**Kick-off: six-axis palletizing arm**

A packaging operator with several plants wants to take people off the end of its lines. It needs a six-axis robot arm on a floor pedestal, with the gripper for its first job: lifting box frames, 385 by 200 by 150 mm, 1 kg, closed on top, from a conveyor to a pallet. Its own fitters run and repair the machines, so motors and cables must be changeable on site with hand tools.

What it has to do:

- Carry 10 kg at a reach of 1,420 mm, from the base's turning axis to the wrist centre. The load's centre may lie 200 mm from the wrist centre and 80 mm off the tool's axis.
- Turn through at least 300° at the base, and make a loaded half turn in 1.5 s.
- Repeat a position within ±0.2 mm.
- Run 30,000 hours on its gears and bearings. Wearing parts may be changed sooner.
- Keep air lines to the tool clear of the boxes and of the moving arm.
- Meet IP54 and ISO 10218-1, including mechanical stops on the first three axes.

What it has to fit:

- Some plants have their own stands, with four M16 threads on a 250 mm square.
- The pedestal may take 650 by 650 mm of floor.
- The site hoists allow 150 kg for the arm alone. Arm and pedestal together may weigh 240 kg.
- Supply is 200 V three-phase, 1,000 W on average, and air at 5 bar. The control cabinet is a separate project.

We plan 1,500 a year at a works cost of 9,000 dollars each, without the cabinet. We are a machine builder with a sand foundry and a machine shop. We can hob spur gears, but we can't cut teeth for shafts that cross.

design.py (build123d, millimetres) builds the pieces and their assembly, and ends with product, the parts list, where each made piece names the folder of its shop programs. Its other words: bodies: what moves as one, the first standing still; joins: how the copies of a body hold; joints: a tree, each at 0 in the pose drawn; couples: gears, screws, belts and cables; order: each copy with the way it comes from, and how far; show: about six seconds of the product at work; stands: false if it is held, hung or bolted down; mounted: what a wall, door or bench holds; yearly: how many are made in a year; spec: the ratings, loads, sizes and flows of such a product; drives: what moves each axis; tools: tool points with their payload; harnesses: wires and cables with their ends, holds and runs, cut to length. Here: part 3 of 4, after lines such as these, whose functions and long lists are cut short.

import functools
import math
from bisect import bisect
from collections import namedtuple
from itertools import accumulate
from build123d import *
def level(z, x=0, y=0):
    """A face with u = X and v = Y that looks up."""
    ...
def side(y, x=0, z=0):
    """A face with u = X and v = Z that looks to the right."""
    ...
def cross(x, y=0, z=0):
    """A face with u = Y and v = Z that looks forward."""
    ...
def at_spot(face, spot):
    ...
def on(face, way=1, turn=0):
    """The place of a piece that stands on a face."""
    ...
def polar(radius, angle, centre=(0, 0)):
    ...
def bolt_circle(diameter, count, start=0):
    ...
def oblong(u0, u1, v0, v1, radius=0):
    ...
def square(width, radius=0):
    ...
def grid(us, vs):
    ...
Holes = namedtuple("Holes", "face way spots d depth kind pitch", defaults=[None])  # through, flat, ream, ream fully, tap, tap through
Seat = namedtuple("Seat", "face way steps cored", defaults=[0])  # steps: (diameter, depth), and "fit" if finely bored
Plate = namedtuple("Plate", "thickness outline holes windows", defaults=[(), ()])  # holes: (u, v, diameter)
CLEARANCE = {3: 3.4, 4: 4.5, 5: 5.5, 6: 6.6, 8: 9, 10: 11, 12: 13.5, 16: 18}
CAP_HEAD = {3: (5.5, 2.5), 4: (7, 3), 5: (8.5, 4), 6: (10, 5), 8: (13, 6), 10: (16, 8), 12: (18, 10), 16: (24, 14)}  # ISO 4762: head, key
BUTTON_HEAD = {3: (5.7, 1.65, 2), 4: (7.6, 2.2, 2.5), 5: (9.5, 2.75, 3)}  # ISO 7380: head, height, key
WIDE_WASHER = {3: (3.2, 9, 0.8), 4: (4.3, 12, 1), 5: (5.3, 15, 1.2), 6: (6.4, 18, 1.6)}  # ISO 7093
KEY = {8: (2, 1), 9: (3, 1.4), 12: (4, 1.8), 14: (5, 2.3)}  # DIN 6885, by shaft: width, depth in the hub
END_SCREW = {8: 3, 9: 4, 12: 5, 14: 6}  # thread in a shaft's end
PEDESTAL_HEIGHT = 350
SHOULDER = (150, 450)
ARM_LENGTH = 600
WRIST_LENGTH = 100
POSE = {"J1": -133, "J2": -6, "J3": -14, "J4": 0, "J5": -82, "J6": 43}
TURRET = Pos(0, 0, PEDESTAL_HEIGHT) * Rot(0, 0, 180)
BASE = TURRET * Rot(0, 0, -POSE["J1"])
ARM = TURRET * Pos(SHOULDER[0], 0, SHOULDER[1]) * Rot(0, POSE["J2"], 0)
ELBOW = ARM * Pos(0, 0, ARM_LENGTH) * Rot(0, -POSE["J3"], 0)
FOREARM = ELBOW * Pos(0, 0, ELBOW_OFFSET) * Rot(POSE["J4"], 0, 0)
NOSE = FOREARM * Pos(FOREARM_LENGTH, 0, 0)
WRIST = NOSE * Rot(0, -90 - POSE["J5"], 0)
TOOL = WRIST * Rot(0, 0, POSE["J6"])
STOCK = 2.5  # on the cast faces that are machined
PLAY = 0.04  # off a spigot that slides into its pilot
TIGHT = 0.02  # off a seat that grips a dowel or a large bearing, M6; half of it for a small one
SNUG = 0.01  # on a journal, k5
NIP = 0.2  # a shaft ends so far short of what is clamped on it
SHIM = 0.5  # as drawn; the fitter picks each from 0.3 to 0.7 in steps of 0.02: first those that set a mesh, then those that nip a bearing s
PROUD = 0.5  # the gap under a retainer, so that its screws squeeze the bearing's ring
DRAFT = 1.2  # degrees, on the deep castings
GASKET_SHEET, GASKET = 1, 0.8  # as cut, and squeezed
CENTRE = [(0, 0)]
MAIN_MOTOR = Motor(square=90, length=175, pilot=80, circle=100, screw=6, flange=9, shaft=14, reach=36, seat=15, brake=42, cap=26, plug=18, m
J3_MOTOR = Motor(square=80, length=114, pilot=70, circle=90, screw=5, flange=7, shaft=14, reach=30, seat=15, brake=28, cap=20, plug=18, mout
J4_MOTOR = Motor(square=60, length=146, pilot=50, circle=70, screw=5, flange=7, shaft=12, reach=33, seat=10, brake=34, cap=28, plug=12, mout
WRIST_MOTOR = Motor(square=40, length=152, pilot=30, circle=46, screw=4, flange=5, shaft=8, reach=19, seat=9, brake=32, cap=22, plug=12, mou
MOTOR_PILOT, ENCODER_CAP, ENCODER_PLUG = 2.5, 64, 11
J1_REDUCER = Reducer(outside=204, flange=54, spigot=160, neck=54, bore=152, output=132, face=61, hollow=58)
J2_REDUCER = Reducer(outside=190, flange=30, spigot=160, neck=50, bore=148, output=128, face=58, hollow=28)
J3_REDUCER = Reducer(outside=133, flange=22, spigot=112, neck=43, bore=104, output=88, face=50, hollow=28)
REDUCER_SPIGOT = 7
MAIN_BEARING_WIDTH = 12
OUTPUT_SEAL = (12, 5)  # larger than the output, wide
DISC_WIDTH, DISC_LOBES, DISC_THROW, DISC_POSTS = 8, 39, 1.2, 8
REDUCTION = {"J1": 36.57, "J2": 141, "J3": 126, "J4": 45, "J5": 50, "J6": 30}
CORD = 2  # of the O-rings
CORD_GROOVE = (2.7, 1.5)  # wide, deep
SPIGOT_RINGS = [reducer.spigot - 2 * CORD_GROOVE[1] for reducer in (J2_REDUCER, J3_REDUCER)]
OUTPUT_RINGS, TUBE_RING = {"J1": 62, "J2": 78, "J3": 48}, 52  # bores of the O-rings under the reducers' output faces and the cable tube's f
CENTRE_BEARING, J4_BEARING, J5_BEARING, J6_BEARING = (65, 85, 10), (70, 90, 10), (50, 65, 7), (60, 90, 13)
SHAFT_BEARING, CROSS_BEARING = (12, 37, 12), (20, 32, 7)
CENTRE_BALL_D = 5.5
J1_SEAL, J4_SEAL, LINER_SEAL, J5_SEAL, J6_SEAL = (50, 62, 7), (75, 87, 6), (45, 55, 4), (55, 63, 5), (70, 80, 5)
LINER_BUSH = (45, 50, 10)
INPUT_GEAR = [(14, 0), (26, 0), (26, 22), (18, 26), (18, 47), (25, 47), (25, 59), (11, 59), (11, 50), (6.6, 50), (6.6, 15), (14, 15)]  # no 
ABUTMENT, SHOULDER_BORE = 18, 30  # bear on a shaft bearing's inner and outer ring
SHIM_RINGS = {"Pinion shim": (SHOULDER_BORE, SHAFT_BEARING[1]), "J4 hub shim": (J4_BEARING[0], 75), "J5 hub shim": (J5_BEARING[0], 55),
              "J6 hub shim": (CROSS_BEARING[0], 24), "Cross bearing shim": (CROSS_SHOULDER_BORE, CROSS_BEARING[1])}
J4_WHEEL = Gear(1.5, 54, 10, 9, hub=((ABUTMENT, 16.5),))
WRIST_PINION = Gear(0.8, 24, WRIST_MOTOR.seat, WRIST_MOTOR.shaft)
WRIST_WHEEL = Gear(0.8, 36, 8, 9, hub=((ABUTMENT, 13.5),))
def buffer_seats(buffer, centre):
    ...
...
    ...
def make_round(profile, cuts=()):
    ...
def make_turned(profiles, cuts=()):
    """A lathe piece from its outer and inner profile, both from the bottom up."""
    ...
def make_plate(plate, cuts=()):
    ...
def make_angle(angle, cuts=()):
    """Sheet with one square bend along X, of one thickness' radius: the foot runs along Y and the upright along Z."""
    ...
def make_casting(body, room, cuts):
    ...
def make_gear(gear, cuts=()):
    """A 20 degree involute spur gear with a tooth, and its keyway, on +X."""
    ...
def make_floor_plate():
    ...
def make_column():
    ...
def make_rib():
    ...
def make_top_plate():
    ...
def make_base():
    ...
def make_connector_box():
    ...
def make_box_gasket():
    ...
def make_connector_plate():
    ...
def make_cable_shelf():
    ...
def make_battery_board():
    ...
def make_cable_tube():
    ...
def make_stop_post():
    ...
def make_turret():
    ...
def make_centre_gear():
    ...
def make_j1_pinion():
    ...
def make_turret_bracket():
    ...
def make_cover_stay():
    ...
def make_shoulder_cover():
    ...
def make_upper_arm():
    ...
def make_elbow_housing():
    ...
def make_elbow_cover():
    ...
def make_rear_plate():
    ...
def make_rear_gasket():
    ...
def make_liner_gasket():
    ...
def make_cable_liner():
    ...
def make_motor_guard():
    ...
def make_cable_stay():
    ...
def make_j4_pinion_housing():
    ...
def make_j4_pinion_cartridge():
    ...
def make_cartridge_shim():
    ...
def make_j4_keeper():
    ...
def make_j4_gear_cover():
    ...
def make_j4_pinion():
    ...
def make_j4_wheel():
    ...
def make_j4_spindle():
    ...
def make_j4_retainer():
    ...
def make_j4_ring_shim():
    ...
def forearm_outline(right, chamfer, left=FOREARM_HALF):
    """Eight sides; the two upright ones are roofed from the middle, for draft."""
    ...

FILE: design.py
def forearm_body():
    _, right, chamfer = FOREARM_ROWS[-1]
    outer = [corner for corner in forearm_outline(right, chamfer) if corner[0] < FOREARM_INNER]
    with BuildPart() as body:
        blend([(forearm_outline(right, chamfer), cross(x)) for x, right, chamfer in FOREARM_ROWS])
        pad([(FOREARM_INNER + STOCK, FOREARM_HALF), *outer, (FOREARM_INNER + STOCK, -FOREARM_HALF)], cross(MOUTH_X), FOREARM_END + STOCK - MOUTH_X)
        pad(WRIST_FLANGE, cross(FOREARM_END + STOCK), -FLANGE_THICKNESS - STOCK)
        drafted(inset(HATCH.outline, 1), HATCH_SCREWS.face, -STOCK, angle=10)
    return body.part


def forearm_room():
    rows = [*FOREARM_ROWS[1:3], (MOUTH_X - 8, *FOREARM_ROWS[3][1:])]
    with BuildPart() as room:
        blend([(inset(forearm_outline(right, chamfer), FOREARM_WALL), cross(x)) for x, right, chamfer in rows])
        fillet([edge for k in (0, -1) for edge in room.edges().group_by(Axis.X)[k]], 3)
        pad(MOTOR_ROOM, cross(MOUTH_X - 40), FOREARM_END - MOUTH_X + 65)
        pad(54, cross(FOREARM_BACK - 30), 55)
        pad(MOUTH_D, cross(MOUTH_X - 15), 35)
        pad(FOREARM_WINDOW, side(FOREARM_INNER + 15), 35)
        pad(HATCH_WINDOW, HATCH_SCREWS.face.offset(-15), 30)
        pad(TIE_BAR[2], level(-FOREARM_HALF, *TIE_BAR[:2]), 2 * FOREARM_HALF, Mode.SUBTRACT)
        pad(TIE_BAR[2] - 2, cross(*TIE_BAR[:2]), TIE_HORN, Mode.SUBTRACT)
    return room.part


def make_forearm():
    return make_casting(forearm_body(), forearm_room(), [*FOREARM_CUTS, FOREARM_ZERO])


def make_forearm_cover():
    return make_plate(FOREARM_COVER)


def make_hatch():
    return make_plate(HATCH)


def make_motor_plate():
    return make_plate(Plate(MOTOR_PLATE, WRIST_FLANGE), MOTOR_PLATE_CUTS)


def make_keeper_plate():
    return make_plate(KEEPER)


def make_wrist_pinion():
    return make_gear(WRIST_PINION)


def make_wrist_wheel():
    return make_gear(WRIST_WHEEL)


def make_outer_spacer():
    return make_turned(OUTER_SPACER)


def make_inner_spacer():
    return make_turned(INNER_SPACER)


def nose_body():
    with BuildPart() as body:
        for y in (NOSE_OUTER - STOCK, NOSE_INNER + STOCK):
            cushion(NOSE_OUTLINE, NOSE_PARTING, PINION_Y - y, 4, DRAFT)
        parted(NOSE_FLANGE, NOSE_PARTING, PINION_Y - FLANGE_INNER, PINION_Y - FLANGE_OUTER)
        for _, z in WRIST_OUTER_SCREWS.spots:
            drafted(oblong(NOSE_BACK, NOSE_BACK + 2 * FLANGE_THICKNESS, z - 7, z + 7, 3), NOSE_PARTING, PINION_Y - FLANGE_OUTER, angle=DRAFT)
    return body.part


def nose_room():
    with BuildPart() as room:
        pad(82, side(NOSE_FLOOR - STOCK), 55)
        pad(55, side(NOSE_INNER + 15), 50)
        cushion(NOSE_POCKET, cross(NOSE_BACK - 20), 90, 4)
        for spot in PINION_SPOTS:
            turned([(0, -20), (31, -20), (31, PINION_BORE - 6), (14, PINION_BORE - STOCK), (14, -NOSE_BACK), (0, -NOSE_BACK)], cross(NOSE_BACK, *spot))
    return room.part


def make_wrist_housing():
    return make_casting(nose_body(), nose_room(), NOSE_CUTS + NOSE_DRILLINGS)


def make_j5_retainer():
    return make_turned(J5_RETAINER, J5_RETAINER_CUTS)


def make_wrist_gasket():
    return make_plate(NOSE_GASKET)


def make_wrist_gear_cover():
    return make_plate(NOSE_COVER)


def wrist_body():
    r = WRIST_HALF
    with BuildPart() as body:
        parted(WRIST_SECTION, cross(0), -r - 1, r + 1)
        pad([(-r, -58, 10), (r, -58, 10), (r, r, r), (-r, r, r)], side(70), 140, Mode.INTERSECT)
        pad([(-r, -70), (r, -70), (r, r, r), (-r, r, r)], level(-70), 140, Mode.INTERSECT)
        turned([(0, WRIST_FOOT - 5), (WRIST_RING_D, WRIST_FOOT - 5), (WRIST_RING_D, -52), (2 * r - 2, -42), (0, -42)])
        pad(58, side(WRIST_BACK), WRIST_BACK - TRUNNION_END + 5)
        parted(oblong(TRUNNION_END - 3, 70, WRIST_FOOT - 3, 70), cross(0), -60, 60, Mode.INTERSECT)
    return body.part


def wrist_room():
    with BuildPart() as room:
        pad(WRIST_ROOM_D, level(WRIST_FOOT - 20), WRIST_CORNER - WRIST_FOOT + 20)
        pad(WRIST_ROOM_D - 4, level(WRIST_CORNER), 10)
        pad(WRIST_ROOM_D, side(-10), -10 - WRIST_FLOOR)
    return room.part


def make_wrist_body():
    return make_casting(wrist_body(), wrist_room(), WRIST_TURNING + WRIST_CUTS + WRIST_DRILLINGS)


def make_wrist_cover():
    return make_angle(WRIST_COVER)


def make_j5_sleeve():
    return make_turned(SEAL_SLEEVE)


def make_cross_spacer():
    return make_turned(CROSS_SPACER)


def make_cross_outer_spacer():
    return make_turned(CROSS_OUTER_SPACER)


def make_j5_ring_shim():
    return make_plate(J5_RING_SHIM)


def make_j6_ring_shim():
    return make_plate(J6_RING_SHIM)


def make_mitre_shim():
    return make_plate(MITRE_SHIM)


def make_cross_shaft():
    return make_turned(CROSS_SHAFT, CROSS_SHAFT_CUTS)


def make_j6_retainer():
    return make_turned(RETAINER, RETAINER_CUTS)


def make_tool_flange():
    return make_turned(TOOL_FLANGE, [*TOOL_FLANGE_CUTS, TOOL_FLANGE_ZERO])


def make_gripper_adapter():
    return make_turned(ADAPTER, ADAPTER_CUTS)


def make_gripper_plate():
    return make_plate(GRIPPER_PLATE, GRIPPER_PLATE_CUTS)


# ---- Bought pieces


def make_ring(size):
    bore, outside, width = size
    return make_round([(bore, 0), (outside, 0), (outside, width), (bore, width)])


@functools.cache
def make_screw(d, length, button=False):
    head, height, key = BUTTON_HEAD[d] if button else (CAP_HEAD[d][0], d, CAP_HEAD[d][1])
    crown = [(head, 0.15 * height), (0.9 * head, 0.4 * height), (1.25 * key, height)] if button else [(head, 0.9 * height), (0.9 * head, height)]
    with BuildPart() as piece:
        turned([(0, -length), (d - 0.8, -length), (d, 0.4 - length), (d, 0), (head, 0), *crown, (0, height)])
        pad(polygon(key, 6), level(height), -0.55 * height, Mode.SUBTRACT)
    return piece.part


def make_plug():
    with BuildPart() as piece:
        pad(PLUG_D, level(0), -PLUG_LENGTH)
        pad(polygon(PLUG_D / 2, 6), level(0), -3, Mode.SUBTRACT)
    return piece.part


def make_dowel(d, length):
    return make_turned(([(0.8 * d, 0), (d, 0.1 * d), (d, length - 0.1 * d), (0.8 * d, length)], []))


def make_spring_dowel(d, length):
    with BuildPart() as piece:  # ISO 8752, drawn nearly as fitted
        add(make_dowel(d, length))
        pad(0.6 * d, level(0), length, Mode.SUBTRACT)
        pad(oblong(0, d, -0.05 * d, 0.05 * d), level(0), length, Mode.SUBTRACT)
    return piece.part


def make_shim_ring(name):
    bore, outside = SHIM_RINGS[name]
    return make_ring((bore + 0.1, outside - 0.1, SHIM))


def make_o_ring(bore):
    with BuildPart() as piece:
        Torus((bore + CORD) / 2, CORD / 2)
    return piece.part


def make_inner_ring(size):
    bore, outside, width = size
    return make_ring((bore, bore + 0.32 * (outside - bore), width))


def make_outer_ring(size):
    """With the cage and its balls or rollers as one band."""
    bore, outside, width = size
    track, land = bore + 0.32 * (outside - bore) + 0.06, outside - 0.3 * (outside - bore)
    return make_round([(track, 0.3), (land, 0.3), (land, 0), (outside, 0), (outside, width), (land, width), (land, width - 0.3), (track, width - 0.3)])


def make_centre_ring(inner):
    """A ring of the deep-groove centre bearing. Its balls, drawn as one bead on the outer ring, run in the inner ring's groove"""
    bore, outside, width = CENTRE_BEARING
    with BuildPart() as piece:
        add(make_inner_ring(CENTRE_BEARING) if inner else make_outer_ring(CENTRE_BEARING))
        with Locations((0, 0, width / 2)):
            Torus((bore + outside) / 4, CENTRE_BALL_D / 2 + PLAY * inner, mode=Mode.SUBTRACT if inner else Mode.ADD)
    return piece.part


def make_lip_seal(size):
    bore, outside, width = size
    return make_round([(bore + 1, 0), (outside, 0), (outside, width), (outside - 3, width), (outside - 3, 1.5), (bore + 3, 1.5), (bore + 3, width - 1),
                       (bore + 1, width - 1), (bore - 0.3, width - 2)])


def make_end_cap(size):
    _, outside, width = size
    return make_round([(0, 0), (outside + 0.3, 0), (outside + 0.3, width - 1), (outside - 1, width), (outside - 5, width), (outside - 5, 2), (0, 2)])


def motor_width(motor):
    return min(motor.square, motor.circle - CAP_HEAD[motor.screw][0] - 1)


def motor_sockets(motor):
    """The sealed power socket on the brake and the signal socket on the encoder: the width of each, and the face of its mouth."""
    way, angled = Vector(motor.mouth).normalized(), not motor.mouth[0]
    rows = ((motor.plug + 1, 1, motor.cap + motor.plug / 2 + 2), (ENCODER_PLUG + 1, -1, motor.cap / 2))
    return [(wide, Plane(Vector((motor_width(motor) + angled * (wide + 2)) / 2, angled * s * (wide / 2 + 1), z - motor.length) + way * (wide / 2),
                         (1, 0, 0) if angled else (0, 1, 0), way)) for wide, s, z in rows]


def socket_block(motor, index):
    wide, mouth = motor_sockets(motor)[index]
    middle = mouth.offset(-wide / 2).origin
    pad(square(wide, 3), mouth, -wide + 2)
    pad(wide - 5, cross(*middle), 0.34 * motor.square - middle.X)


def shaft_key(shaft, end, length):
    """The parallel key that a shaft comes with."""
    width, depth = KEY[shaft]
    pad(oblong(shaft / 2 - 1, shaft / 2 + depth - 0.2, -width / 2 + 0.01, width / 2 - 0.01), level(end), length)


def end_thread(shaft, end, way):
    return Holes(level(end - way * NIP), way, CENTRE, END_SCREW[shaft], 3 * END_SCREW[shaft], "flat")


def make_motor_stator(motor):
    back, (wide, deep) = motor.brake + motor.cap - motor.length, CORD_GROOVE
    with BuildPart() as piece:
        pad(square(motor.square, motor.square / 14), level(0), -motor.flange)
        pad(polygon(motor_width(motor), 8, 3), level(-motor.flange), back + motor.flange)
        pad(motor.pilot - PLAY, level(0), MOTOR_PILOT)
        pad(motor.shaft + 3.06, level(MOTOR_PILOT), back, Mode.SUBTRACT)
        pad(motor.square / 2 + 1, level(back), -back - 2 * motor.flange, Mode.SUBTRACT)
        pierce([(*spot, CLEARANCE[motor.screw]) for spot in bolt_circle(motor.circle, 4, 45)], level(0), -motor.flange)
        middle = motor.pilot + 2 * CORD
        turned([(middle - wide, 0), (middle + wide, 0), (middle + wide, -deep), (middle - wide, -deep)], mode=Mode.SUBTRACT)
    return piece.part


def make_motor_rotor(motor):
    back, drum, journal, shoulder = motor.brake + motor.cap - motor.length, motor.square / 2, motor.shaft + 3, motor.reach - motor.seat
    code = back - motor.brake - 5
    with BuildPart() as piece:
        turned([(0, code - 1), (drum, code - 1), (drum, code), (motor.shaft, code), (motor.shaft, back - 6), (1.3 * drum, back - 6), (1.3 * drum, back - 2),
                (journal, back - 2), (journal, back + 3), (drum, back + 3), (drum, -2 * motor.flange - 0.3), (journal, -2 * motor.flange - 0.3),
                (journal, shoulder), (motor.shaft - 0.02, shoulder), (motor.shaft - 0.02, motor.reach - NIP), (0, motor.reach - NIP)])
        shaft_key(motor.shaft, motor.reach - 1, 2 - motor.seat)
        machine([end_thread(motor.shaft, motor.reach, 1)])
    return piece.part


def make_motor_brake(motor):
    front = level(motor.brake + motor.cap - motor.length)
    with BuildPart() as piece:
        pad(polygon(motor_width(motor), 8, 3), front, -motor.brake)
        socket_block(motor, 0)
        pad(0.65 * motor.square + 1, front, -6.3, Mode.SUBTRACT)
        pad(motor.shaft + 0.06, front, -motor.brake, Mode.SUBTRACT)
    return piece.part


def make_motor_encoder(motor):
    outline, front = polygon(min(motor_width(motor) - 2, ENCODER_CAP), 8, 5), level(motor.cap - motor.length)
    with BuildPart() as piece:
        blend([(outline, front), (inset(outline, 0.5), level(3 - motor.length)), (inset(outline, 3), level(-motor.length))])
        socket_block(motor, 1)
        pad(0.62 * motor.square, front, 4 - motor.cap, Mode.SUBTRACT)
    return piece.part


def make_reducer_case(reducer, screws):
    spigot, neck, (wide, deep), middle = reducer.spigot - PLAY, reducer.bore + 8, CORD_GROOVE, -REDUCER_SPIGOT / 2
    groove = [(spigot, middle - wide / 2), (reducer.spigot - 2 * deep, middle - wide / 2), (reducer.spigot - 2 * deep, middle + wide / 2), (spigot, middle + wide / 2)]
    step = [(neck, reducer.flange), (neck, reducer.neck)] * (reducer.neck > reducer.flange)
    sunk = [screws.sunk(reducer.flange - screws.grip, level(0), 1)] * (reducer.flange > screws.grip)
    return make_round([(reducer.bore, -REDUCER_SPIGOT), (spigot, -REDUCER_SPIGOT), *groove, (spigot, 0), (reducer.outside, 0), (reducer.outside, reducer.flange), *step,
                       (reducer.output + 6, reducer.neck), (reducer.output + 6, reducer.neck - 6), (reducer.bore, reducer.neck - 6)],
                      [screws.clear(level(0), 1), *sunk, Seat(level(reducer.neck), 1, [(reducer.output + OUTPUT_SEAL[0], OUTPUT_SEAL[1])])])


def make_output_seal(reducer):
    return make_lip_seal((reducer.output - 0.6, reducer.output + OUTPUT_SEAL[0], OUTPUT_SEAL[1]))


def output_threads(reducer, screws):
    return screws.tapped(level(reducer.face), 1)._replace(kind="flat")


def make_reducer_carrier(reducer, screws):
    with BuildPart() as piece:
        pad(reducer.output - PLAY, level(-5), 12.5)
        pad(reducer.output - PLAY, level(25), reducer.face - 25)
        for spot in bolt_circle(0.72 * reducer.output, DISC_POSTS):
            pad(reducer.output / 8, level(0, *spot), 26)
        pad(reducer.hollow, level(-5), reducer.face + 5, Mode.SUBTRACT)
        machine([output_threads(reducer, screws)])
        if reducer is J1_REDUCER:
            machine([Seat(level(-5), -1, [(CENTRE_BEARING[1] - TIGHT, 9), (78, 10)])])
    return piece.part


def make_cycloid_disc(reducer):
    mean = reducer.bore / 2 - 2 * DISC_THROW - 0.4
    with BuildPart() as piece:
        with BuildSketch(level(0, DISC_THROW)):
            with BuildLine():
                for k in range(2 * DISC_LOBES):
                    a, step = 180 * k / DISC_LOBES, 90 / DISC_LOBES
                    ThreePointArc(polar(mean, a), polar(mean + DISC_THROW * (-1) ** k, a + step), polar(mean, a + 2 * step))
            make_face()
        extrude(amount=DISC_WIDTH)
        posts = [(*spot, reducer.output / 8 + 2 * DISC_THROW + 0.02) for spot in bolt_circle(0.72 * reducer.output, DISC_POSTS)]
        pierce([(0, 0, reducer.hollow + 8), *posts], level(0, DISC_THROW), DISC_WIDTH)
    return piece.part


def make_main_bearing(reducer):
    return make_ring((reducer.output + 0.02, reducer.bore, MAIN_BEARING_WIDTH))


def make_input_gear():
    width, depth = KEY[MAIN_MOTOR.shaft]
    with BuildPart() as piece:
        turned(INPUT_GEAR)
        pad(oblong(0, MAIN_MOTOR.shaft / 2 + depth, -width / 2, width / 2), level(0), MAIN_MOTOR.seat, Mode.SUBTRACT)
    return piece.part


def make_hypoid_pinion(pinion):
    end, seat, journal = -pinion.journal - pinion.seat, WRIST_WHEEL.bore, SHAFT_BEARING[0] + SNUG
    with BuildPart() as piece:
        turned([(0, end + NIP), (seat - 0.02, end + NIP), (seat - 0.02, NIP - pinion.journal), (journal, NIP - pinion.journal), (journal, 0),
                (ABUTMENT, 0), (ABUTMENT, 2.5), (11, 4), (11, pinion.head - 1), (HYPOID_D - 0.2, pinion.head), (HYPOID_D - 1, pinion.tip), (0, pinion.tip)])
        shaft_key(seat, end + 1, pinion.seat - 2)
        machine([end_thread(seat, end, -1)])
    return piece.part


def make_hypoid_ring(profile, teeth, way, screws, dowels=()):
    """The profile's fifth and sixth corner bound the toothed face, which looks along way."""
    (outer, face), (inner, _) = profile[4:6]
    with BuildPart() as piece:
        turned(profile)
        with BuildSketch(level(face)):
            with PolarLocations((outer + inner) / 4, teeth):
                Rectangle(0.75 * (outer - inner), 2, rotation=35)
        extrude(amount=-HYPOID_TOOTH * way, mode=Mode.SUBTRACT)
        machine([screws.clear(level(0), 1)])
        pierce([(*spot, DOWEL_D) for spot in dowels], level(0), screws.grip)
    return piece.part


def make_mitre_gear(bore, back, web, screws, phase=0):
    """A straight mitre gear whose cones meet at the origin."""
    m, radius, slant = MITRE_MODULE, MITRE_MODULE * MITRE_TEETH / 2, math.sqrt(0.5)
    toe = 1 - MITRE_FACE * slant / radius
    tip, root = [(2 * (radius + h * slant), radius - h * slant) for h in (m, -2 * m)]
    flank = [(math.pi * m / 4 + MITRE_PLAY + h * math.tan(math.radians(20)) + 0.035 * h * h, h) for h in (-1.25 * m, -0.5 * m, 0, 0.5 * m, 1.2 * m)]
    heel = Plane((radius, 0, radius), (0, -1, 0), (1, 0, 1))
    with BuildPart() as gap:
        blend([([(k * s * u, k * v) for s in (1, -1) for u, v in flank[::s]], Plane(heel.origin * k, heel.x_dir, heel.z_dir)) for k in (toe - 0.03, 1.03)])
    with BuildPart() as piece:
        turned([(bore, back - web), (60, back - web), (toe * tip[0], toe * tip[1]), tip, root, (68, root[1] + 0.5), (68, back), (bore, back)])
        with PolarLocations(0, MITRE_TEETH, phase + 180 / MITRE_TEETH):
            add(gap.part, mode=Mode.SUBTRACT)
        machine([screws.clear(level(back), -1)])
    return piece.part


def make_buffer(buffer):
    across, long, thread, stud, *_ = buffer
    return make_round([(0, -stud), (thread, -stud), (thread, 0), (across, 0), (across, 3), (across - 4, long / 2), (across, long - 4), (across, long - 1), (across - 2, long), (0, long)])


def make_eyebolt():
    with BuildPart() as piece:  # DIN 580 M10
        turned([(0, -EYEBOLT_STUD), (10, -EYEBOLT_STUD), (10, 0), (25, 0), (25, 4), (15, 9), (0, 9)])
        with Locations(side(0, 0, 23)):
            Torus(17.5, 5)
    return piece.part


def make_boot_flange():
    """It squeezes the boot's lip onto the deck."""
    return make_plate(Plate(BOOT_SCREWS.grip, BOOT_FLANGE, [*BOOT_SCREWS.cut(), (0, 0, BOOT_NECK + 1)]), [Seat(level(0), -1, [(BOOT_LIP[0] + 1, 0.8 * BOOT_LIP[1])])])


def make_cap():
    return make_round([(0, 2), (CAP_D - 3, 2), (CAP_D, 1), (CAP_D, 0), (CORE_HOLE_D + 0.6, 0), (CORE_HOLE_D + 0.6, -4), (CORE_HOLE_D - 1, -5),
                       (CORE_HOLE_D - 4, -5), (CORE_HOLE_D - 4, 0), (0, 0)])


def make_fitting(thread, stud, across_flats, nut, barrel, height, bore):
    """A sight glass, air inlet or standoff: a thread, a hexagon and a round barrel."""
    with BuildPart() as piece:
        pad(thread, level(0), -stud)
        pad(polygon(across_flats, 6, 1), level(0), nut)
        pad(barrel, level(0), height)
        pad(bore[0], level(height), -bore[1], Mode.SUBTRACT)
    return piece.part


def clip_middle(bundle):
    return bundle / 2 + CLIP_TAB, 0, bundle / 2 + CLIP_BAND


def make_clip(bundle):
    """Its screw is at the origin, and the bundle runs along Y."""
    x, _, z = clip_middle(bundle)
    with BuildPart() as piece:
        pad(bundle + 2 * CLIP_BAND - 0.2, side(CLIP_WIDTH / 2, x, z), CLIP_WIDTH)
        pad(oblong(-6, x, -6, 6, 3), level(0), CLIP_BAND)
        pad(bundle, side(CLIP_WIDTH / 2, x, z + 0.1), CLIP_WIDTH, Mode.SUBTRACT)
        pad(CLEARANCE[5], level(0), CLIP_BAND, Mode.SUBTRACT)
    return piece.part


def make_socket():
    with BuildPart() as piece:
        for (long, wide, high), way in ((SOCKET_FLANGE, 1), (SOCKET_HOOD, 1), (SOCKET_INSERT, -1)):
            pad(oblong(-long / 2, long / 2, -wide / 2, wide / 2, 3), level(0), way * high)
        pad(oblong(-long / 2, long / 2, -wide / 2, wide / 2, 3), level(SOCKET_HOOD[2]), -12, Mode.SUBTRACT)
        pierce([(i * SOCKET_HOLES[0] / 2, j * SOCKET_HOLES[1] / 2, CLEARANCE[4]) for i, j in grid((-1, 1), (-1, 1))], level(0), SOCKET_FLANGE[2])
        over, reach, off, deep = SOCKET_LEVER
        arm = [(SOCKET_HOOD[0] / 2 - 1, 4), (over / 2, 4), (over / 2, -reach, 4)], [(over / 2 - 1, 3 - reach, 2), (over / 2 - 1, -4), (SOCKET_HOOD[0] / 2 - 1, -4)]
        pad([(s * u, *rest) for s, part in ((1, 0), (-1, 0), (-1, 1), (1, 1)) for u, *rest in arm[part][::s]], level(off), deep)
    return piece.part


def make_battery_box():
    with BuildPart() as piece:
        pad(square(BATTERY_WIDTH, 8), level(-BATTERY_INSIDE), BATTERY_INSIDE)
        drafted(square(BATTERY_WIDTH + 5, 8), level(0), BATTERY_OUTSIDE)
        pad(oblong(-8, 8, -BATTERY_EAR - 6, BATTERY_EAR + 6, 5), level(0), BATTERY_SCREWS.grip)
        pierce([(0, s * BATTERY_EAR, CLEARANCE[4]) for s in (1, -1)], level(0), BATTERY_SCREWS.grip)
    return piece.part


def make_ejector():
    long, wide, high = EJECTOR_SIZE
    housing = level(-REAR_SCREWS.grip, -EJECTOR_AT[0], -EJECTOR_AT[1])
    return make_plate(Plate(high, oblong(-long / 2, long / 2, -wide / 2, wide / 2, 2)), [EJECTOR_SCREWS.clear(housing, 1), EJECTOR_SCREWS.sunk(2, housing, 1)])


def make_nut(thread, across_flats, height):
    return make_plate(Plate(height, polygon(across_flats, 6, 1), [(0, 0, thread)]))


def make_branch():
    with BuildPart() as piece:
        pad(BRANCH_THREAD, level(0), -GRIPPER_THICKNESS)
        pad(polygon(14, 6, 1), level(0), 6)
        pad(oblong(-5, 5, -10, 10, 5), level(6), 18)
        pad(2.5, level(-GRIPPER_THICKNESS), 20, Mode.SUBTRACT)
        pad(oblong(-1.5, 1.5, -6, 6, 1), level(12), 3, Mode.SUBTRACT)
        pierce([(0, y, 4) for y in (-5, 5)], level(13), 11)
    return piece.part


def make_box_frame():
    (long, wide, high), wall = FRAME_SIZE, FRAME_WALL
    with BuildPart() as piece:
        pad(oblong(-long / 2, long / 2, -wide / 2, wide / 2), level(0), -high)
        for near, far in ((-long / 2, 0), (0, long / 2)):
            pad(oblong(near + wall, far - wall, wall - wide / 2, wide / 2 - wall), level(-wall), 2 * wall - high, Mode.SUBTRACT)
            pad(oblong(near + 16, far - 16, 15 - high, -15, 58), side(wide / 2), wide, Mode.SUBTRACT)
            pad(oblong(near + 20, far - 20, 20 - wide / 2, wide / 2 - 20, 58), level(-high), wall, Mode.SUBTRACT)
        pad(oblong(18 - wide / 2, wide / 2 - 18, 15 - high, -15, 58), cross(-long / 2), long, Mode.SUBTRACT)
    return piece.part


# ---- Places

J1_REDUCER_AT = TURRET * on(level(J1_FACE), -1)
J1_CARRIER_AT = BASE * on(level(J1_FACE), -1)
J2_REDUCER_AT = TURRET * on(J2_CASE_SCREWS.face)
J2_CARRIER_AT = ARM * on(side(J2_FACE))
J3_REDUCER_AT = ELBOW * on(side(J3_FACE))
J3_CARRIER_AT = ARM * on(side(J3_FACE, 0, ARM_LENGTH))
MOTOR_AT = {"J1": TURRET * on(J1_MOTOR_SCREWS.face, -1, 90), "J2": TURRET * on(J2_MOTOR_SCREWS.face, turn=180),
            "J3": ELBOW * on(J3_MOTOR_SCREWS.face), "J4": ELBOW * on(J4_MOTOR_SCREWS.face),
            "J5": NOSE * on(cross(WRIST_MOTOR_X, *WRIST_MOTOR_SPOTS[0])), "J6": NOSE * on(cross(WRIST_MOTOR_X, *WRIST_MOTOR_SPOTS[1]))}

MAIN_MOTORS, WRIST_MOTORS = [MOTOR_AT["J1"], MOTOR_AT["J2"]], [MOTOR_AT["J5"], MOTOR_AT["J6"]]
MAIN_ROTORS = [TURRET * on(J1_MOTOR_SCREWS.face, -1), MOTOR_AT["J2"]]
J4_ROTOR = MOTOR_AT["J4"] * Rot(0, 0, J4_MESH + 180)
WRIST_ROTORS = [place * Rot(0, 0, 180 + mesh) for mesh, place in zip(WRIST_MESHES, WRIST_MOTORS)]
CARTRIDGE_FACE = side(CARTRIDGE_NOSE - CASE_HALF, *J4_PINION_AT)
J4_SHAFT = ELBOW * on(CARTRIDGE_FACE.offset(CARTRIDGE_LIP), -1, J4_MESH + 180 / J4_WHEEL.teeth)
WRIST_SHAFTS = [NOSE * on(cross(NOSE_BACK + PINION_BORE - SHIM, *spot), 1, mesh + 180 / WRIST_WHEEL.teeth) for mesh, spot in zip(WRIST_MESHES, PINION_SPOTS)]
SHAFT_BEARINGS = [shaft * Pos(0, 0, -z) for shaft, pinion in zip([J4_SHAFT, *WRIST_SHAFTS], (J4_HYPOID, J5_HYPOID, J6_HYPOID)) for z in (SHAFT_BEARING[2], pinion.journal)]
PINION_SHIMS = [J4_SHAFT * Pos(0, 0, -J4_HYPOID.journal - SHIM), *(shaft * Pos(0, 0, z) for z in (0, -PINION_JOURNAL - SHIM) for shaft in WRIST_SHAFTS)]
CROSS_BEARINGS = [WRIST * on(side(y)) for y in CROSS_BEARING_Y]
CENTRE_BEARINGS = [TURRET * Pos(0, 0, z) for z in (SLEEVE_FOOT, GEAR_ROOM_TOP)]
J4_BEARINGS = [FOREARM * on(cross(x)) for x in J4_BEARING_X]
J5_BEARINGS = [NOSE * on(side(y)) for y in J5_BEARING_Y]
TRUNK_CLIPS = [BASE * SHELF_AT * on(side(0, *SHELF_CLIP), turn=180), TURRET * TURRET_BRACKET_AT * on(side(3, *BRACKET_CLIPS[0]), -1, 180)]
BUNDLE_CLIPS = [TURRET * TURRET_BRACKET_AT * on(level(3, *BRACKET_CLIPS[1]), turn=SHOULDER_CLIP_TURN),
                *(ARM * on(side(ARM_CLIP_FACE, *spot), turn=180) for spot in ARM_CLIPS), ELBOW * on(ELBOW_CLIP_AT)]
PLUGS = [*(TURRET * on(side(TURRET_PLUG_Y, *spot), -1) for spot in TURRET_PLUGS), *(TURRET * on(side(J2_MOTOR_FACE, *spot), -1) for spot in J2_PLUGS),
         *(ELBOW * on(side(CASE_HALF + 1, *spot), -1) for spot in CASE_PLUGS), *(ELBOW * on(side(J3_MOTOR_FACE, *spot), -1) for spot in J3_PLUGS),
         *(NOSE * on(hole.face, hole.way) for hole in NOSE_PLUGS), TURRET * on(J1_VENT.face), BASE * on(J1_DRAIN.face, -1)]
EJECTOR = ELBOW * on(cross(REAR_X, *EJECTOR_AT), -1)

SCREWS = {
    "Foot bolt": (BASE, FOOT_BOLTS), "J1 output screw": (BASE, J1_OUTPUT_SCREWS), "Tube screw": (BASE, TUBE_SCREWS), "Stop screw": (BASE, STOP_SCREWS),
    "Box screw": (BASE, BOX_SCREWS), "Panel screw": (BASE, PANEL_SCREWS), "Socket screw": (BASE, SOCKET_SCREWS), "Battery box screw": (BASE, BATTERY_SCREWS),
    "Earth screw": (BASE, EARTH_SCREW), "Board screw": (BASE, BOARD_SCREWS), "Shelf screw": (BASE, SHELF_SCREWS),
    "J1 case screw": (TURRET, J1_CASE_SCREWS), "J1 motor screw": (TURRET, J1_MOTOR_SCREWS), "J1 pinion screw": (TURRET, J1_PINION_SCREW),
    "Centre gear screw": (TURRET, CENTRE_GEAR_SCREWS), "J2 case screw": (TURRET, J2_CASE_SCREWS), "J2 motor screw": (TURRET, J2_MOTOR_SCREWS),
    "J2 input screw": (TURRET, J2_INPUT_SCREW), "Bracket screw": (TURRET, BRACKET_SCREWS), "Cover front screw": (TURRET, COVER_FRONT_SCREWS),
    "Cover rim screw": (TURRET, COVER_RIM_SCREW), "J2 output screw": (ARM, J2_OUTPUT_SCREWS), "J3 output screw": (ARM, J3_OUTPUT_SCREWS),
    "J3 case screw": (ELBOW, J3_CASE_SCREWS), "J3 motor screw": (ELBOW, J3_MOTOR_SCREWS), "J3 input screw": (ELBOW, J3_INPUT_SCREW),
    "Guard screw": (ELBOW, GUARD_SCREWS), "Strap screw": (ELBOW, STRAP_SCREW), "Elbow cover screw": (ELBOW, ELBOW_COVER_SCREWS),
    "Rear plate screw": (ELBOW, REAR_SCREWS), "Liner screw": (ELBOW, LINER_SCREWS), "Ejector screw": (ELBOW, EJECTOR_SCREWS),
    "J4 cover screw": (ELBOW, GEARBOX_SCREWS), "J4 motor screw": (ELBOW, J4_MOTOR_SCREWS), "J4 pinion screw": (ELBOW, J4_PINION_SCREW),
    "J4 wheel screw": (ELBOW, J4_WHEEL_SCREW), "Spindle screw": (FOREARM, SPINDLE_SCREWS), "J4 ring screw": (FOREARM, J4_RING_SCREWS),
    "Forearm cover screw": (FOREARM, FOREARM_COVER_SCREWS), "Wrist inner screw": (FOREARM, WRIST_INNER_SCREWS), "Wrist outer screw": (NOSE, WRIST_OUTER_SCREWS),
    "Wrist motor screw": (NOSE, WRIST_MOTOR_SCREWS), "Wrist pinion screw": (NOSE, WRIST_PINION_SCREWS), "Wrist wheel screw": (NOSE, WRIST_WHEEL_SCREWS),
    "Keeper screw": (NOSE, KEEPER_SCREWS), "Wrist gear cover screw": (NOSE, NOSE_COVER_SCREWS), "J5 ring screw": (WRIST, J5_RING_SCREWS),
    "Mitre screw": (WRIST, MITRE_SCREWS), "J6 ring screw": (WRIST, J6_RING_SCREWS), "Retainer screw": (WRIST, RETAINER_SCREWS),
    "Wrist side screw": (WRIST, WRIST_SIDE_SCREWS), "Wrist top screw": (WRIST, WRIST_TOP_SCREWS), "Flange gear screw": (TOOL, CROWN_SCREWS),
    "Tool screw": (TOOL, TOOL_SCREWS), "Boot screw": (TURRET, BOOT_SCREWS), "Blanking screw": (ELBOW, BLANKING_SCREW), "Cartridge screw": (ELBOW, CARTRIDGE_SCREWS),
    "J4 retainer screw": (ELBOW, J4_RETAINER_SCREWS), "Hatch screw": (FOREARM, HATCH_SCREWS), "Motor plate screw": (NOSE, MOTOR_PLATE_SCREWS),
    "J5 retainer screw": (NOSE, J5_RETAINER_SCREWS), "Stay screw": (TURRET, STAY_SCREWS), "Cover roof screw": (TURRET, COVER_ROOF_SCREW)}


def screws(name):
    frame, pattern = SCREWS[name]
    return [frame * place * make_screw(pattern.d, pattern.length, pattern.button) for place in pattern.places()]


def washers(name, sizes=WIDE_WASHER):
    """The washers under these screws."""
    frame, pattern = SCREWS[name]
    size = sizes[pattern.d]
    return [frame * place * Pos(0, 0, -size[2]) * make_ring(size) for place in pattern.places()]


def copies(places, piece):
    return [place * piece for place in places]


def discs(carrier):
    return [carrier * Pos(0, 0, DISC_WIDTH + k * (DISC_WIDTH + 0.5)) * Rot(0, 0, 180 * k) for k in (0, 1)]


def main_bearings(case, reducer):
    return [case * Pos(0, 0, z) for z in (-5, reducer.neck - 6 - MAIN_BEARING_WIDTH)]


def squeezed(face, way=1):
    """The place of a gasket on a face."""
    return on(face, way) * Pos(0, 0, (GASKET - GASKET_SHEET) / 2)


def bedded(face, way):
    """The place of an O-ring on the floor of its seat under a face."""
    return on(face, way) * Pos(0, 0, CORD_GROOVE[1] - CORD / 2)


def on_shaft(rotor, motor):
    return rotor * Pos(0, 0, motor.reach - motor.seat)


if __name__ == "__main__":
    assembly = Compound(children=[
        BASE * Pos(0, 0, -PEDESTAL_HEIGHT) * make_floor_plate(),  # Floor plate-1
        BASE * Pos(0, 0, COLUMN_FOOT) * make_column(),  # Column-1
        *copies([BASE * Rot(0, 0, 90 * k) * on(side(RIB.thickness / 2, COLUMN_D / 2, COLUMN_FOOT)) for k in range(4)], make_rib()),  # Rib
        BASE * Pos(0, 0, -TOP_FACE) * make_top_plate(),  # Top plate-1
        BASE * make_base(),  # Base-1
        *copies([BASE * place * Pos(0, 0, -FOOT_WASHER[2]) for place in FOOT_BOLTS.places()], make_ring(FOOT_WASHER)),  # Foot washer
        *copies([BASE * Pos(*spot, -BIG_DOWEL[1] / 2) for spot in FOOT_DOWELS], make_dowel(*BIG_DOWEL)),  # Foot dowel
        BASE * on(STOP_AT) * make_stop_post(),  # Stop post-1
        BASE * on(STOP_AT.offset(STOP_DOWEL_PROUD - BIG_DOWEL[1])) * make_dowel(*BIG_DOWEL),  # Stop dowel-1
        BASE * Pos(0, 0, BASE_DECK) * make_cable_tube(),  # Cable tube-1
        BASE * Pos(0, 0, BASE_DECK - TUBE_SCREWS.grip) * make_round(TUBE_BUSH),  # Tube bush-1
        BASE * on(cross(BASE_BACK - GASKET)) * make_connector_box(),  # Connector box-1
        *copies([BASE * squeezed(cross(x)) for x in (BASE_BACK - GASKET, PANEL_X)], make_box_gasket()),  # Box gasket
        BASE * on(cross(PANEL_BACK)) * make_connector_plate(),  # Connector plate-1
        BASE * on(cross(PANEL_BACK, *SOCKET_SPOTS[0]), -1) * make_socket(),  # Power socket-1
        BASE * on(cross(PANEL_BACK, *SOCKET_SPOTS[1]), -1) * make_socket(),  # Signal socket-1
        BASE * on(cross(PANEL_BACK, *BATTERY_SPOT), -1) * make_battery_box(),  # Battery box-1
        BASE * on(cross(PANEL_BACK, *AIR_SPOT), -1) * make_fitting(*AIR_INLET),  # Air inlet-1
        *copies([BASE * on(cross(PANEL_X, *spot)) for spot in BOARD_SCREWS.spots], make_fitting(*BOARD_POST)),  # Standoff
        BASE * on(cross(PANEL_X + STANDOFF, *BOARD_SPOT)) * make_battery_board(),  # Battery board-1
        BASE * SHELF_AT * make_cable_shelf(),  # Cable shelf-1
        *copies([BASE * place * Pos(0, 0, -LOCK_WASHER[2]) for place in EARTH_SCREW.places() + SHELF_SCREWS.places()], make_ring(LOCK_WASHER)),  # Lock washer
        BASE * bedded(J1_OUTPUT_SCREWS.face, -1) * make_o_ring(OUTPUT_RINGS["J1"]),  # J1 output O-ring-1
        BASE * bedded(level(BASE_DECK), 1) * make_o_ring(TUBE_RING),  # Tube O-ring-1
        J1_REDUCER_AT * make_reducer_case(J1_REDUCER, J1_CASE_SCREWS),  # J1 reducer case-1
        J1_CARRIER_AT * make_reducer_carrier(J1_REDUCER, J1_OUTPUT_SCREWS),  # J1 reducer carrier-1
        *copies(discs(J1_CARRIER_AT), make_cycloid_disc(J1_REDUCER)),  # J1 cycloid disc
        *copies(main_bearings(J1_REDUCER_AT, J1_REDUCER), make_main_bearing(J1_REDUCER)),  # J1 main bearing
        J1_REDUCER_AT * on(level(J1_REDUCER.neck), -1) * make_output_seal(J1_REDUCER),  # J1 output seal-1
        TURRET * on(CENTRE_GEAR_SCREWS.face) * Pos(0, 0, SLEEVE_FOOT - J1_GEAR_Z) * make_round(INPUT_SLEEVE, [SLEEVE_THREADS]),  # J1 input gear-1
        TURRET * on(CENTRE_GEAR_SCREWS.face) * make_centre_gear(),  # Centre gear-1
        *copies(CENTRE_BEARINGS, make_centre_ring(inner=True)),  # Centre bearing inner ring
        *copies(CENTRE_BEARINGS, make_centre_ring(inner=False)),  # Centre bearing outer ring
        TURRET * make_turret(),  # Turret-1
        TURRET * on(level(DECK), -1) * make_lip_seal(J1_SEAL),  # J1 seal-1
        TURRET * Pos(0, 0, DECK) * make_round(BOOT),  # Cable boot-1
        TURRET * Pos(0, 0, DECK) * make_boot_flange(),  # Boot flange-1
        *copies(MAIN_MOTORS, make_motor_stator(MAIN_MOTOR)),  # Main motor stator
        *copies(MAIN_ROTORS, make_motor_rotor(MAIN_MOTOR)),  # Main motor rotor
        *copies(MAIN_MOTORS, make_motor_brake(MAIN_MOTOR)),  # Main motor brake
        *copies(MAIN_MOTORS, make_motor_encoder(MAIN_MOTOR)),  # Main motor encoder
        *copies([place * bedded(level(0), -1) for place in MAIN_MOTORS], make_o_ring(MAIN_MOTOR.pilot + CORD)),  # Main motor O-ring
        on_shaft(MAIN_ROTORS[0], MAIN_MOTOR) * make_j1_pinion(),  # J1 pinion-1
        on_shaft(MAIN_ROTORS[1], MAIN_MOTOR) * make_input_gear(),  # J2 input gear-1
        J2_REDUCER_AT * make_reducer_case(J2_REDUCER, J2_CASE_SCREWS),  # J2 reducer case-1
        J2_CARRIER_AT * make_reducer_carrier(J2_REDUCER, J2_OUTPUT_SCREWS),  # J2 reducer carrier-1
        *copies(discs(J2_CARRIER_AT), make_cycloid_disc(J2_REDUCER)),  # J2 cycloid disc
        *copies(main_bearings(J2_REDUCER_AT, J2_REDUCER), make_main_bearing(J2_REDUCER)),  # J2 main bearing
        J2_REDUCER_AT * on(level(J2_REDUCER.neck), -1) * make_output_seal(J2_REDUCER),  # J2 output seal-1
        *copies([place * Pos(0, 0, -REDUCER_SPIGOT / 2) for place in (J1_REDUCER_AT, J2_REDUCER_AT)], make_o_ring(SPIGOT_RINGS[0])),  # Large spigot O-ring
        TURRET * on(EYEBOLT_AT) * make_eyebolt(),  # Eyebolt-1
        TURRET * TURRET_BRACKET_AT * make_turret_bracket(),  # Turret bracket-1
        TURRET * on(STAY_AT) * make_cover_stay(),  # Cover stay-1
        TURRET * make_shoulder_cover(),  # Shoulder cover-1
        ARM * make_upper_arm(),  # Upper arm-1
        *copies([ARM * on(side(ARM_INNER - 2, *spot), -1) for spot in CORE_HOLES], make_cap()),  # Arm cap
        ARM * on(J2_HUB_HOLES.face, -1) * make_end_cap(J2_END_CAP),  # J2 end cap-1
        ARM * on(J3_HUB_HOLES.face, -1) * make_end_cap(J3_END_CAP),  # J3 end cap-1
        ARM * bedded(J2_OUTPUT_SCREWS.face, 1) * make_o_ring(OUTPUT_RINGS["J2"]),  # J2 output O-ring-1
        ARM * bedded(J3_OUTPUT_SCREWS.face, 1) * make_o_ring(OUTPUT_RINGS["J3"]),  # J3 output O-ring-1
        *copies([TURRET * on(seat) for seat in buffer_seats(J2_BUFFER, SHOULDER)], make_buffer(J2_BUFFER)),  # J2 buffer
        *copies([ELBOW * on(seat) for seat in buffer_seats(J3_BUFFER, CENTRE[0])], make_buffer(J3_BUFFER)),  # J3 buffer
        J3_REDUCER_AT * make_reducer_case(J3_REDUCER, J3_CASE_SCREWS),  # J3 reducer case-1
        J3_CARRIER_AT * make_reducer_carrier(J3_REDUCER, J3_OUTPUT_SCREWS),  # J3 reducer carrier-1
        *copies(discs(J3_CARRIER_AT), make_cycloid_disc(J3_REDUCER)),  # J3 cycloid disc
        *copies(main_bearings(J3_REDUCER_AT, J3_REDUCER), make_main_bearing(J3_REDUCER)),  # J3 main bearing
        J3_REDUCER_AT * on(level(J3_REDUCER.neck), -1) * make_output_seal(J3_REDUCER),  # J3 output seal-1
        J3_REDUCER_AT * Pos(0, 0, -REDUCER_SPIGOT / 2) * make_o_ring(SPIGOT_RINGS[1]),  # Small spigot O-ring-1
        ELBOW * make_elbow_housing(),  # Elbow housing-1
        MOTOR_AT["J3"] * make_motor_stator(J3_MOTOR),  # J3 motor stator-1
        MOTOR_AT["J3"] * make_motor_rotor(J3_MOTOR),  # J3 motor rotor-1
        MOTOR_AT["J3"] * make_motor_brake(J3_MOTOR),  # J3 motor brake-1
        MOTOR_AT["J3"] * make_motor_encoder(J3_MOTOR),  # J3 motor encoder-1
        MOTOR_AT["J3"] * bedded(level(0), -1) * make_o_ring(J3_MOTOR.pilot + CORD),  # J3 motor O-ring-1
        on_shaft(MOTOR_AT["J3"], J3_MOTOR) * make_input_gear(),  # J3 input gear-1
        ELBOW * make_elbow_cover(),  # Elbow cover-1
        ELBOW * on(LEAD_HOLE.face, -1) * make_round(LEAD_BUSH),  # Lead bush-1
        ELBOW * on(side(CASE_HALF, *SIGHT_GLASS_AT), -1) * make_fitting(*SIGHT_GLASS),  # Sight glass-1
        ELBOW * on(side(NECK_LEFT, *NECK_CAP_AT), -1) * make_cap(),  # Elbow cap-1
        *copies(PLUGS, make_plug()),  # Grease plug
        ELBOW * squeezed(cross(CASE_BACK - GASKET)) * make_rear_gasket(),  # Rear gasket-1
        ELBOW * on(cross(REAR_X)) * make_rear_plate(),  # Rear plate-1
        ELBOW * squeezed(LINER_SCREWS.face, -1) * make_liner_gasket(),  # Liner gasket-1
        ELBOW * on(LINER_AT) * make_cable_liner(),  # Cable liner-1
        EJECTOR * make_ejector(),  # Ejector-1
        ELBOW * on(at_spot(GUARD_SCREWS.face, GUARD_CORNER).offset(-GUARD.thickness), turn=180) * make_motor_guard(),  # Motor guard-1
        ELBOW * on(at_spot(STRAP_SCREW.face, (STRAP_X, STRAP_SCREW.spots[0][1])).offset(-STRAP.thickness), turn=-90) * make_cable_stay(),  # Cable stay-1
        ELBOW * on(side(-CASE_HALF)) * make_j4_pinion_housing(),  # J4 pinion housing-1
        ELBOW * on(CARTRIDGE_FACE) * make_j4_pinion_cartridge(),  # J4 pinion cartridge-1
        ELBOW * on(CARTRIDGE_SCREWS.face) * make_cartridge_shim(),  # Cartridge shim-1
        ELBOW * on(CARTRIDGE_FACE.offset(CARTRIDGE_LENGTH)) * make_j4_keeper(),  # J4 keeper-1
        ELBOW * on(side(-CASE_HALF - GEARBOX_PLATE)) * make_j4_gear_cover(),  # J4 gear cover-1
        MOTOR_AT["J4"] * make_motor_stator(J4_MOTOR),  # J4 motor stator-1
        J4_ROTOR * make_motor_rotor(J4_MOTOR),  # J4 motor rotor-1
        MOTOR_AT["J4"] * make_motor_brake(J4_MOTOR),  # J4 motor brake-1
        MOTOR_AT["J4"] * make_motor_encoder(J4_MOTOR),  # J4 motor encoder-1
        MOTOR_AT["J4"] * bedded(level(0), -1) * make_o_ring(J4_MOTOR.pilot + CORD),  # J4 motor O-ring-1
        on_shaft(J4_ROTOR, J4_MOTOR) * make_j4_pinion(),  # J4 pinion-1
        J4_SHAFT * Pos(0, 0, -J4_HYPOID.journal - J4_HYPOID.seat) * make_j4_wheel(),  # J4 wheel-1

        J4_SHAFT * make_hypoid_pinion(J4_HYPOID),  # J4 hypoid pinion-1
        FOREARM * on(cross(J4_RING_X), -1) * make_hypoid_ring(J4_RING, REDUCTION["J4"], 1, J4_RING_SCREWS),  # J4 ring gear-1
        FOREARM * on(cross(J4_RING_X)) * make_j4_ring_shim(),  # J4 ring shim-1
        J4_BEARINGS[0] * Pos(0, 0, -SHIM) * make_shim_ring("J4 hub shim"),  # J4 hub shim-1
        *copies(J4_BEARINGS, make_inner_ring(J4_BEARING)),  # J4 bearing inner ring
        *copies(J4_BEARINGS, make_outer_ring(J4_BEARING)),  # J4 bearing outer ring
        ELBOW * on(J4_RETAINER_SCREWS.face.offset(PROUD)) * make_j4_retainer(),  # J4 retainer-1
        FOREARM * on(cross(CASE_FRONT), -1) * make_lip_seal(J4_SEAL),  # J4 seal-1
        FOREARM * on(cross(J4_RING_X)) * make_j4_spindle(),  # J4 spindle-1
        FOREARM * on(cross(FOREARM_BACK), -1) * make_ring((LINER_BUSH[0] + 0.1, *LINER_BUSH[1:])),  # Liner bush-1
        FOREARM * on(cross(FOREARM_BACK + LINER_SEAL[2]), -1) * make_lip_seal(LINER_SEAL),  # Liner seal-1
        FOREARM * make_forearm(),  # Forearm-1
        FOREARM * on(cross(MOUTH_X)) * make_round(HOSE_BUSH),  # Hose bush-1
        FOREARM * on(side(FOREARM_INNER + FOREARM_COVER.thickness)) * make_forearm_cover(),  # Forearm cover-1
        FOREARM * on(HATCH_SCREWS.face.offset(-HATCH.thickness)) * make_hatch(),  # Hatch-1
        NOSE * on(cross(WRIST_MOTOR_X)) * make_motor_plate(),  # Motor plate-1
        *copies([NOSE * on(cross(WRIST_MOTOR_X - 6, *spot)) for spot in WRIST_DOWELS], make_dowel(DOWEL_D, WRIST_DOWEL)),  # Wrist dowel
        *copies(WRIST_MOTORS, make_motor_stator(WRIST_MOTOR)),  # Wrist motor stator
        *copies(WRIST_ROTORS, make_motor_rotor(WRIST_MOTOR)),  # Wrist motor rotor
        *copies(WRIST_MOTORS, make_motor_brake(WRIST_MOTOR)),  # Wrist motor brake
        *copies(WRIST_MOTORS, make_motor_encoder(WRIST_MOTOR)),  # Wrist motor encoder
        *copies([place * bedded(level(0), -1) for place in WRIST_MOTORS], make_o_ring(WRIST_MOTOR.pilot + CORD)),  # Wrist motor O-ring
        *copies([on_shaft(rotor, WRIST_MOTOR) for rotor in WRIST_ROTORS], make_wrist_pinion()),  # Wrist pinion
        *copies([shaft * Pos(0, 0, -J5_HYPOID.journal - J5_HYPOID.seat) for shaft in WRIST_SHAFTS], make_wrist_wheel()),  # Wrist wheel
        *copies([shaft * Pos(0, 0, SHAFT_BEARING[2] - PINION_JOURNAL) for shaft in WRIST_SHAFTS], make_outer_spacer()),  # Outer spacer
        *copies([shaft * Pos(0, 0, SHAFT_BEARING[2] - PINION_JOURNAL) for shaft in WRIST_SHAFTS], make_inner_spacer()),  # Inner spacer
        WRIST_SHAFTS[0] * make_hypoid_pinion(J5_HYPOID),  # J5 hypoid pinion-1
        WRIST_SHAFTS[1] * make_hypoid_pinion(J6_HYPOID),  # J6 hypoid pinion-1
        *copies(SHAFT_BEARINGS, make_inner_ring(SHAFT_BEARING)),  # Shaft bearing inner ring
        *copies(SHAFT_BEARINGS, make_outer_ring(SHAFT_BEARING)),  # Shaft bearing outer ring
        *copies(PINION_SHIMS, make_shim_ring("Pinion shim")),  # Pinion shim
        NOSE * make_wrist_housing(),  # Wrist housing-1
        NOSE * on(cross(NOSE_BACK - KEEPER.thickness)) * make_keeper_plate(),  # Keeper plate-1
        NOSE * squeezed(side(NOSE_OUTER)) * make_wrist_gasket(),  # Wrist gasket-1
        NOSE * on(side(NOSE_OUTER - GASKET)) * make_wrist_gear_cover(),  # Wrist gear cover-1
        *copies(J5_BEARINGS, make_inner_ring(J5_BEARING)),  # J5 bearing inner ring
        *copies(J5_BEARINGS, make_outer_ring(J5_BEARING)),  # J5 bearing outer ring
        NOSE * on(side(J5_BEARING_Y[0]), -1) * make_j5_retainer(),  # J5 retainer-1
        NOSE * on(side(NOSE_INNER)) * make_lip_seal(J5_SEAL),  # J5 seal-1
        WRIST * on(side(J5_RING_Y)) * make_hypoid_ring(J5_RING, REDUCTION["J5"], 1, J5_RING_SCREWS),  # J5 ring gear-1
        WRIST * on(J5_RING_SCREWS.face) * make_j5_ring_shim(),  # J5 ring shim-1
        J5_BEARINGS[1] * Pos(0, 0, J5_BEARING[2]) * make_shim_ring("J5 hub shim"),  # J5 hub shim-1
        WRIST * on(side(J6_RING_Y)) * make_hypoid_ring(J6_RING, REDUCTION["J6"], -1, J6_RING_SCREWS, J6_DOWELS),  # J6 ring gear-1
        WRIST * on(J6_RING_SCREWS.face) * make_j6_ring_shim(),  # J6 ring shim-1
        *copies([WRIST * on(side(J6_RING_Y - J6_WEB, *spot), -1) for spot in J6_DOWELS], make_spring_dowel(DOWEL_D + TIGHT, J6_DOWEL)),  # J6 dowel
        CROSS_BEARINGS[1] * Pos(0, 0, CROSS_BEARING[2]) * make_shim_ring("J6 hub shim"),  # J6 hub shim-1
        CROSS_BEARINGS[1] * Pos(0, 0, CROSS_BEARING[2]) * make_shim_ring("Cross bearing shim"),  # Cross bearing shim-1
        WRIST * make_wrist_body(),  # Wrist body-1
        WRIST * Pos(0, WRIST_CORNER, WRIST_CORNER) * make_wrist_cover(),  # Wrist cover-1
        WRIST * on(MITRE_SCREWS.face) * make_cross_shaft(),  # Cross shaft-1
        WRIST * on(side(-MITRE_BACK)) * make_mitre_shim(),  # Mitre shim-1
        *copies(CROSS_BEARINGS, make_inner_ring(CROSS_BEARING)),  # Cross bearing inner ring
        *copies(CROSS_BEARINGS, make_outer_ring(CROSS_BEARING)),  # Cross bearing outer ring
        CROSS_BEARINGS[0] * Pos(0, 0, CROSS_BEARING[2]) * make_cross_spacer(),  # Cross spacer-1
        CROSS_BEARINGS[0] * Pos(0, 0, CROSS_BEARING[2]) * make_cross_outer_spacer(),  # Cross outer spacer-1
        WRIST * on(side(WRIST_BACK)) * make_j5_sleeve(),  # J5 sleeve-1
        TOOL * Pos(0, 0, V_RING_Z) * make_round(V_RING),  # V-ring seal-1
        WRIST * on(side(0)) * make_mitre_gear(10, MITRE_BACK, MITRE_WEB, MITRE_SCREWS),  # Mitre gear-1
        TOOL * on(level(0), -1) * make_mitre_gear(46, CROWN_BACK, CROWN_SCREWS.grip, CROWN_SCREWS, POSE["J6"] + 180 / MITRE_TEETH),  # Flange gear-1
        WRIST * Pos(0, 0, J6_BEARING_Z) * make_inner_ring(J6_BEARING),  # J6 bearing inner ring-1
        WRIST * Pos(0, 0, J6_BEARING_Z) * make_outer_ring(J6_BEARING),  # J6 bearing outer ring-1
        WRIST * Pos(0, 0, WRIST_FOOT) * make_j6_retainer(),  # J6 retainer-1
        WRIST * Pos(0, 0, J6_BEARING_Z - 2 * J6_SEAL[2]) * make_lip_seal(J6_SEAL),  # J6 seal-1
        TOOL * Pos(0, 0, -WRIST_LENGTH) * make_tool_flange(),  # Tool flange-1
        TOOL * Pos(*TOOL_DOWEL_AT, 6 - WRIST_LENGTH - TOOL_DOWEL) * make_dowel(DOWEL_D, TOOL_DOWEL),  # Tool dowel-1
        TOOL * Pos(0, 0, -WRIST_LENGTH - ADAPTER_HEIGHT) * make_gripper_adapter(),  # Gripper adapter-1
        TOOL * Pos(0, 0, GRIPPER_Z) * make_gripper_plate(),  # Gripper plate-1
        TOOL * Pos(0, 0, GRIPPER_Z) * make_round(GROMMET),  # Hose grommet-1
        *copies([TOOL * Pos(*spot, CUP_Z) for spot in STEMS], make_round(STEM)),  # Suction stem
        *copies([TOOL * Pos(*spot, CUP_Z) for spot in STEMS], make_round(CUP)),  # Suction cup
        *copies([TOOL * Pos(*spot, GRIPPER_Z + GRIPPER_THICKNESS) for spot in STEMS], make_nut(STEM_THREAD, *STEM_NUT)),  # Upper stem nut
        *copies([TOOL * Pos(*spot, GRIPPER_Z - STEM_NUT[1]) for spot in STEMS], make_nut(STEM_THREAD, *STEM_NUT)),  # Lower stem nut
        *copies([TOOL * Pos(*spot, GRIPPER_Z + GRIPPER_THICKNESS) for spot in BRANCHES], make_branch()),  # Hose branch
        TOOL * Pos(0, 0, CUP_Z) * make_box_frame(),  # Box frame-1
        *copies(TRUNK_CLIPS, make_clip(TRUNK_D)),  # Trunk clip
        *copies(BUNDLE_CLIPS, make_clip(ARM_BUNDLE_D)),  # Arm clip
        *copies([place * Pos(0, 0, CLIP_BAND) for place in TRUNK_CLIPS + BUNDLE_CLIPS], make_screw(5, CLIP_SCREW)),  # Clip screw
        *copies([place * on(level(-SHELF.thickness), -1) for place in TRUNK_CLIPS + BUNDLE_CLIPS[:1]], make_nut(5, *CLIP_NUT)),  # Clip nut
        *washers("J1 pinion screw"),  # J1 pinion washer
        *washers("J4 pinion screw"),  # J4 pinion washer
        *washers("J4 wheel screw"),  # J4 wheel washer
        *washers("Wrist pinion screw"),  # Wrist pinion washer
        *washers("Wrist wheel screw"),  # Wrist wheel washer
        *washers("Blanking screw"),  # Blanking washer
        *washers("J2 output screw", HUB_WASHER),  # J2 output washer
        *washers("J3 output screw", HUB_WASHER),  # J3 output washer
        *screws("Foot bolt"),  # Foot bolt
        *screws("J1 output screw"),  # J1 output screw
        *screws("Tube screw"),  # Tube screw
        *screws("Stop screw"),  # Stop screw
        *screws("Box screw"),  # Box screw
        *screws("Panel screw"),  # Panel screw
        *screws("Socket screw"),  # Socket screw
        *screws("Battery box screw"),  # Battery box screw
        *screws("Earth screw"),  # Earth screw
        *screws("Board screw"),  # Board screw
        *screws("Shelf screw"),  # Shelf screw
        *screws("J1 case screw"),  # J1 case screw
        *screws("J1 motor screw"),  # J1 motor screw
        *screws("J1 pinion screw"),  # J1 pinion screw
        *screws("Centre gear screw"),  # Centre gear screw
        *screws("J2 case screw"),  # J2 case screw
        *screws("J2 motor screw"),  # J2 motor screw
        *screws("J2 input screw"),  # J2 input screw
        *screws("Bracket screw"),  # Bracket screw
        *screws("Cover front screw"),  # Cover front screw
        *screws("Cover rim screw"),  # Cover rim screw
        *screws("J2 output screw"),  # J2 output screw
        *screws("J3 output screw"),  # J3 output screw
        *screws("J3 case screw"),  # J3 case screw
        *screws("J3 motor screw"),  # J3 motor screw
        *screws("J3 input screw"),  # J3 input screw
        *screws("Guard screw"),  # Guard screw
        *screws("Strap screw"),  # Strap screw
        *screws("Elbow cover screw"),  # Elbow cover screw
        *screws("Rear plate screw"),  # Rear plate screw
        *screws("Liner screw"),  # Liner screw
        *screws("Ejector screw"),  # Ejector screw
        *screws("J4 cover screw"),  # J4 cover screw
        *screws("J4 motor screw"),  # J4 motor screw
        *screws("J4 pinion screw"),  # J4 pinion screw
        *screws("J4 wheel screw"),  # J4 wheel screw
        *screws("Spindle screw"),  # Spindle screw
        *screws("J4 ring screw"),  # J4 ring screw
        *screws("Forearm cover screw"),  # Forearm cover screw
        *screws("Wrist inner screw"),  # Wrist inner screw
        *screws("Wrist outer screw"),  # Wrist outer screw
        *screws("Wrist motor screw"),  # Wrist motor screw
        *screws("Wrist pinion screw"),  # Wrist pinion screw
        *screws("Wrist wheel screw"),  # Wrist wheel screw
        *screws("Keeper screw"),  # Keeper screw
        *screws("Wrist gear cover screw"),  # Wrist gear cover screw
        *screws("J5 ring screw"),  # J5 ring screw
        *screws("Mitre screw"),  # Mitre screw
        *screws("J6 ring screw"),  # J6 ring screw
        *screws("Retainer screw"),  # Retainer screw
        *screws("Wrist side screw"),  # Wrist side screw
        *screws("Wrist top screw"),  # Wrist top screw
        *screws("Flange gear screw"),  # Flange gear screw
        *screws("Tool screw"),  # Tool screw
        *screws("Boot screw"),  # Boot screw
        *screws("Blanking screw"),  # Blanking screw
        *screws("Cartridge screw"),  # Cartridge screw
        *screws("J4 retainer screw"),  # J4 retainer screw
        *screws("Hatch screw"),  # Hatch screw
        *screws("Motor plate screw"),  # Motor plate screw
        *screws("J5 retainer screw"),  # J5 retainer screw
        *screws("Stay screw"),  # Stay screw
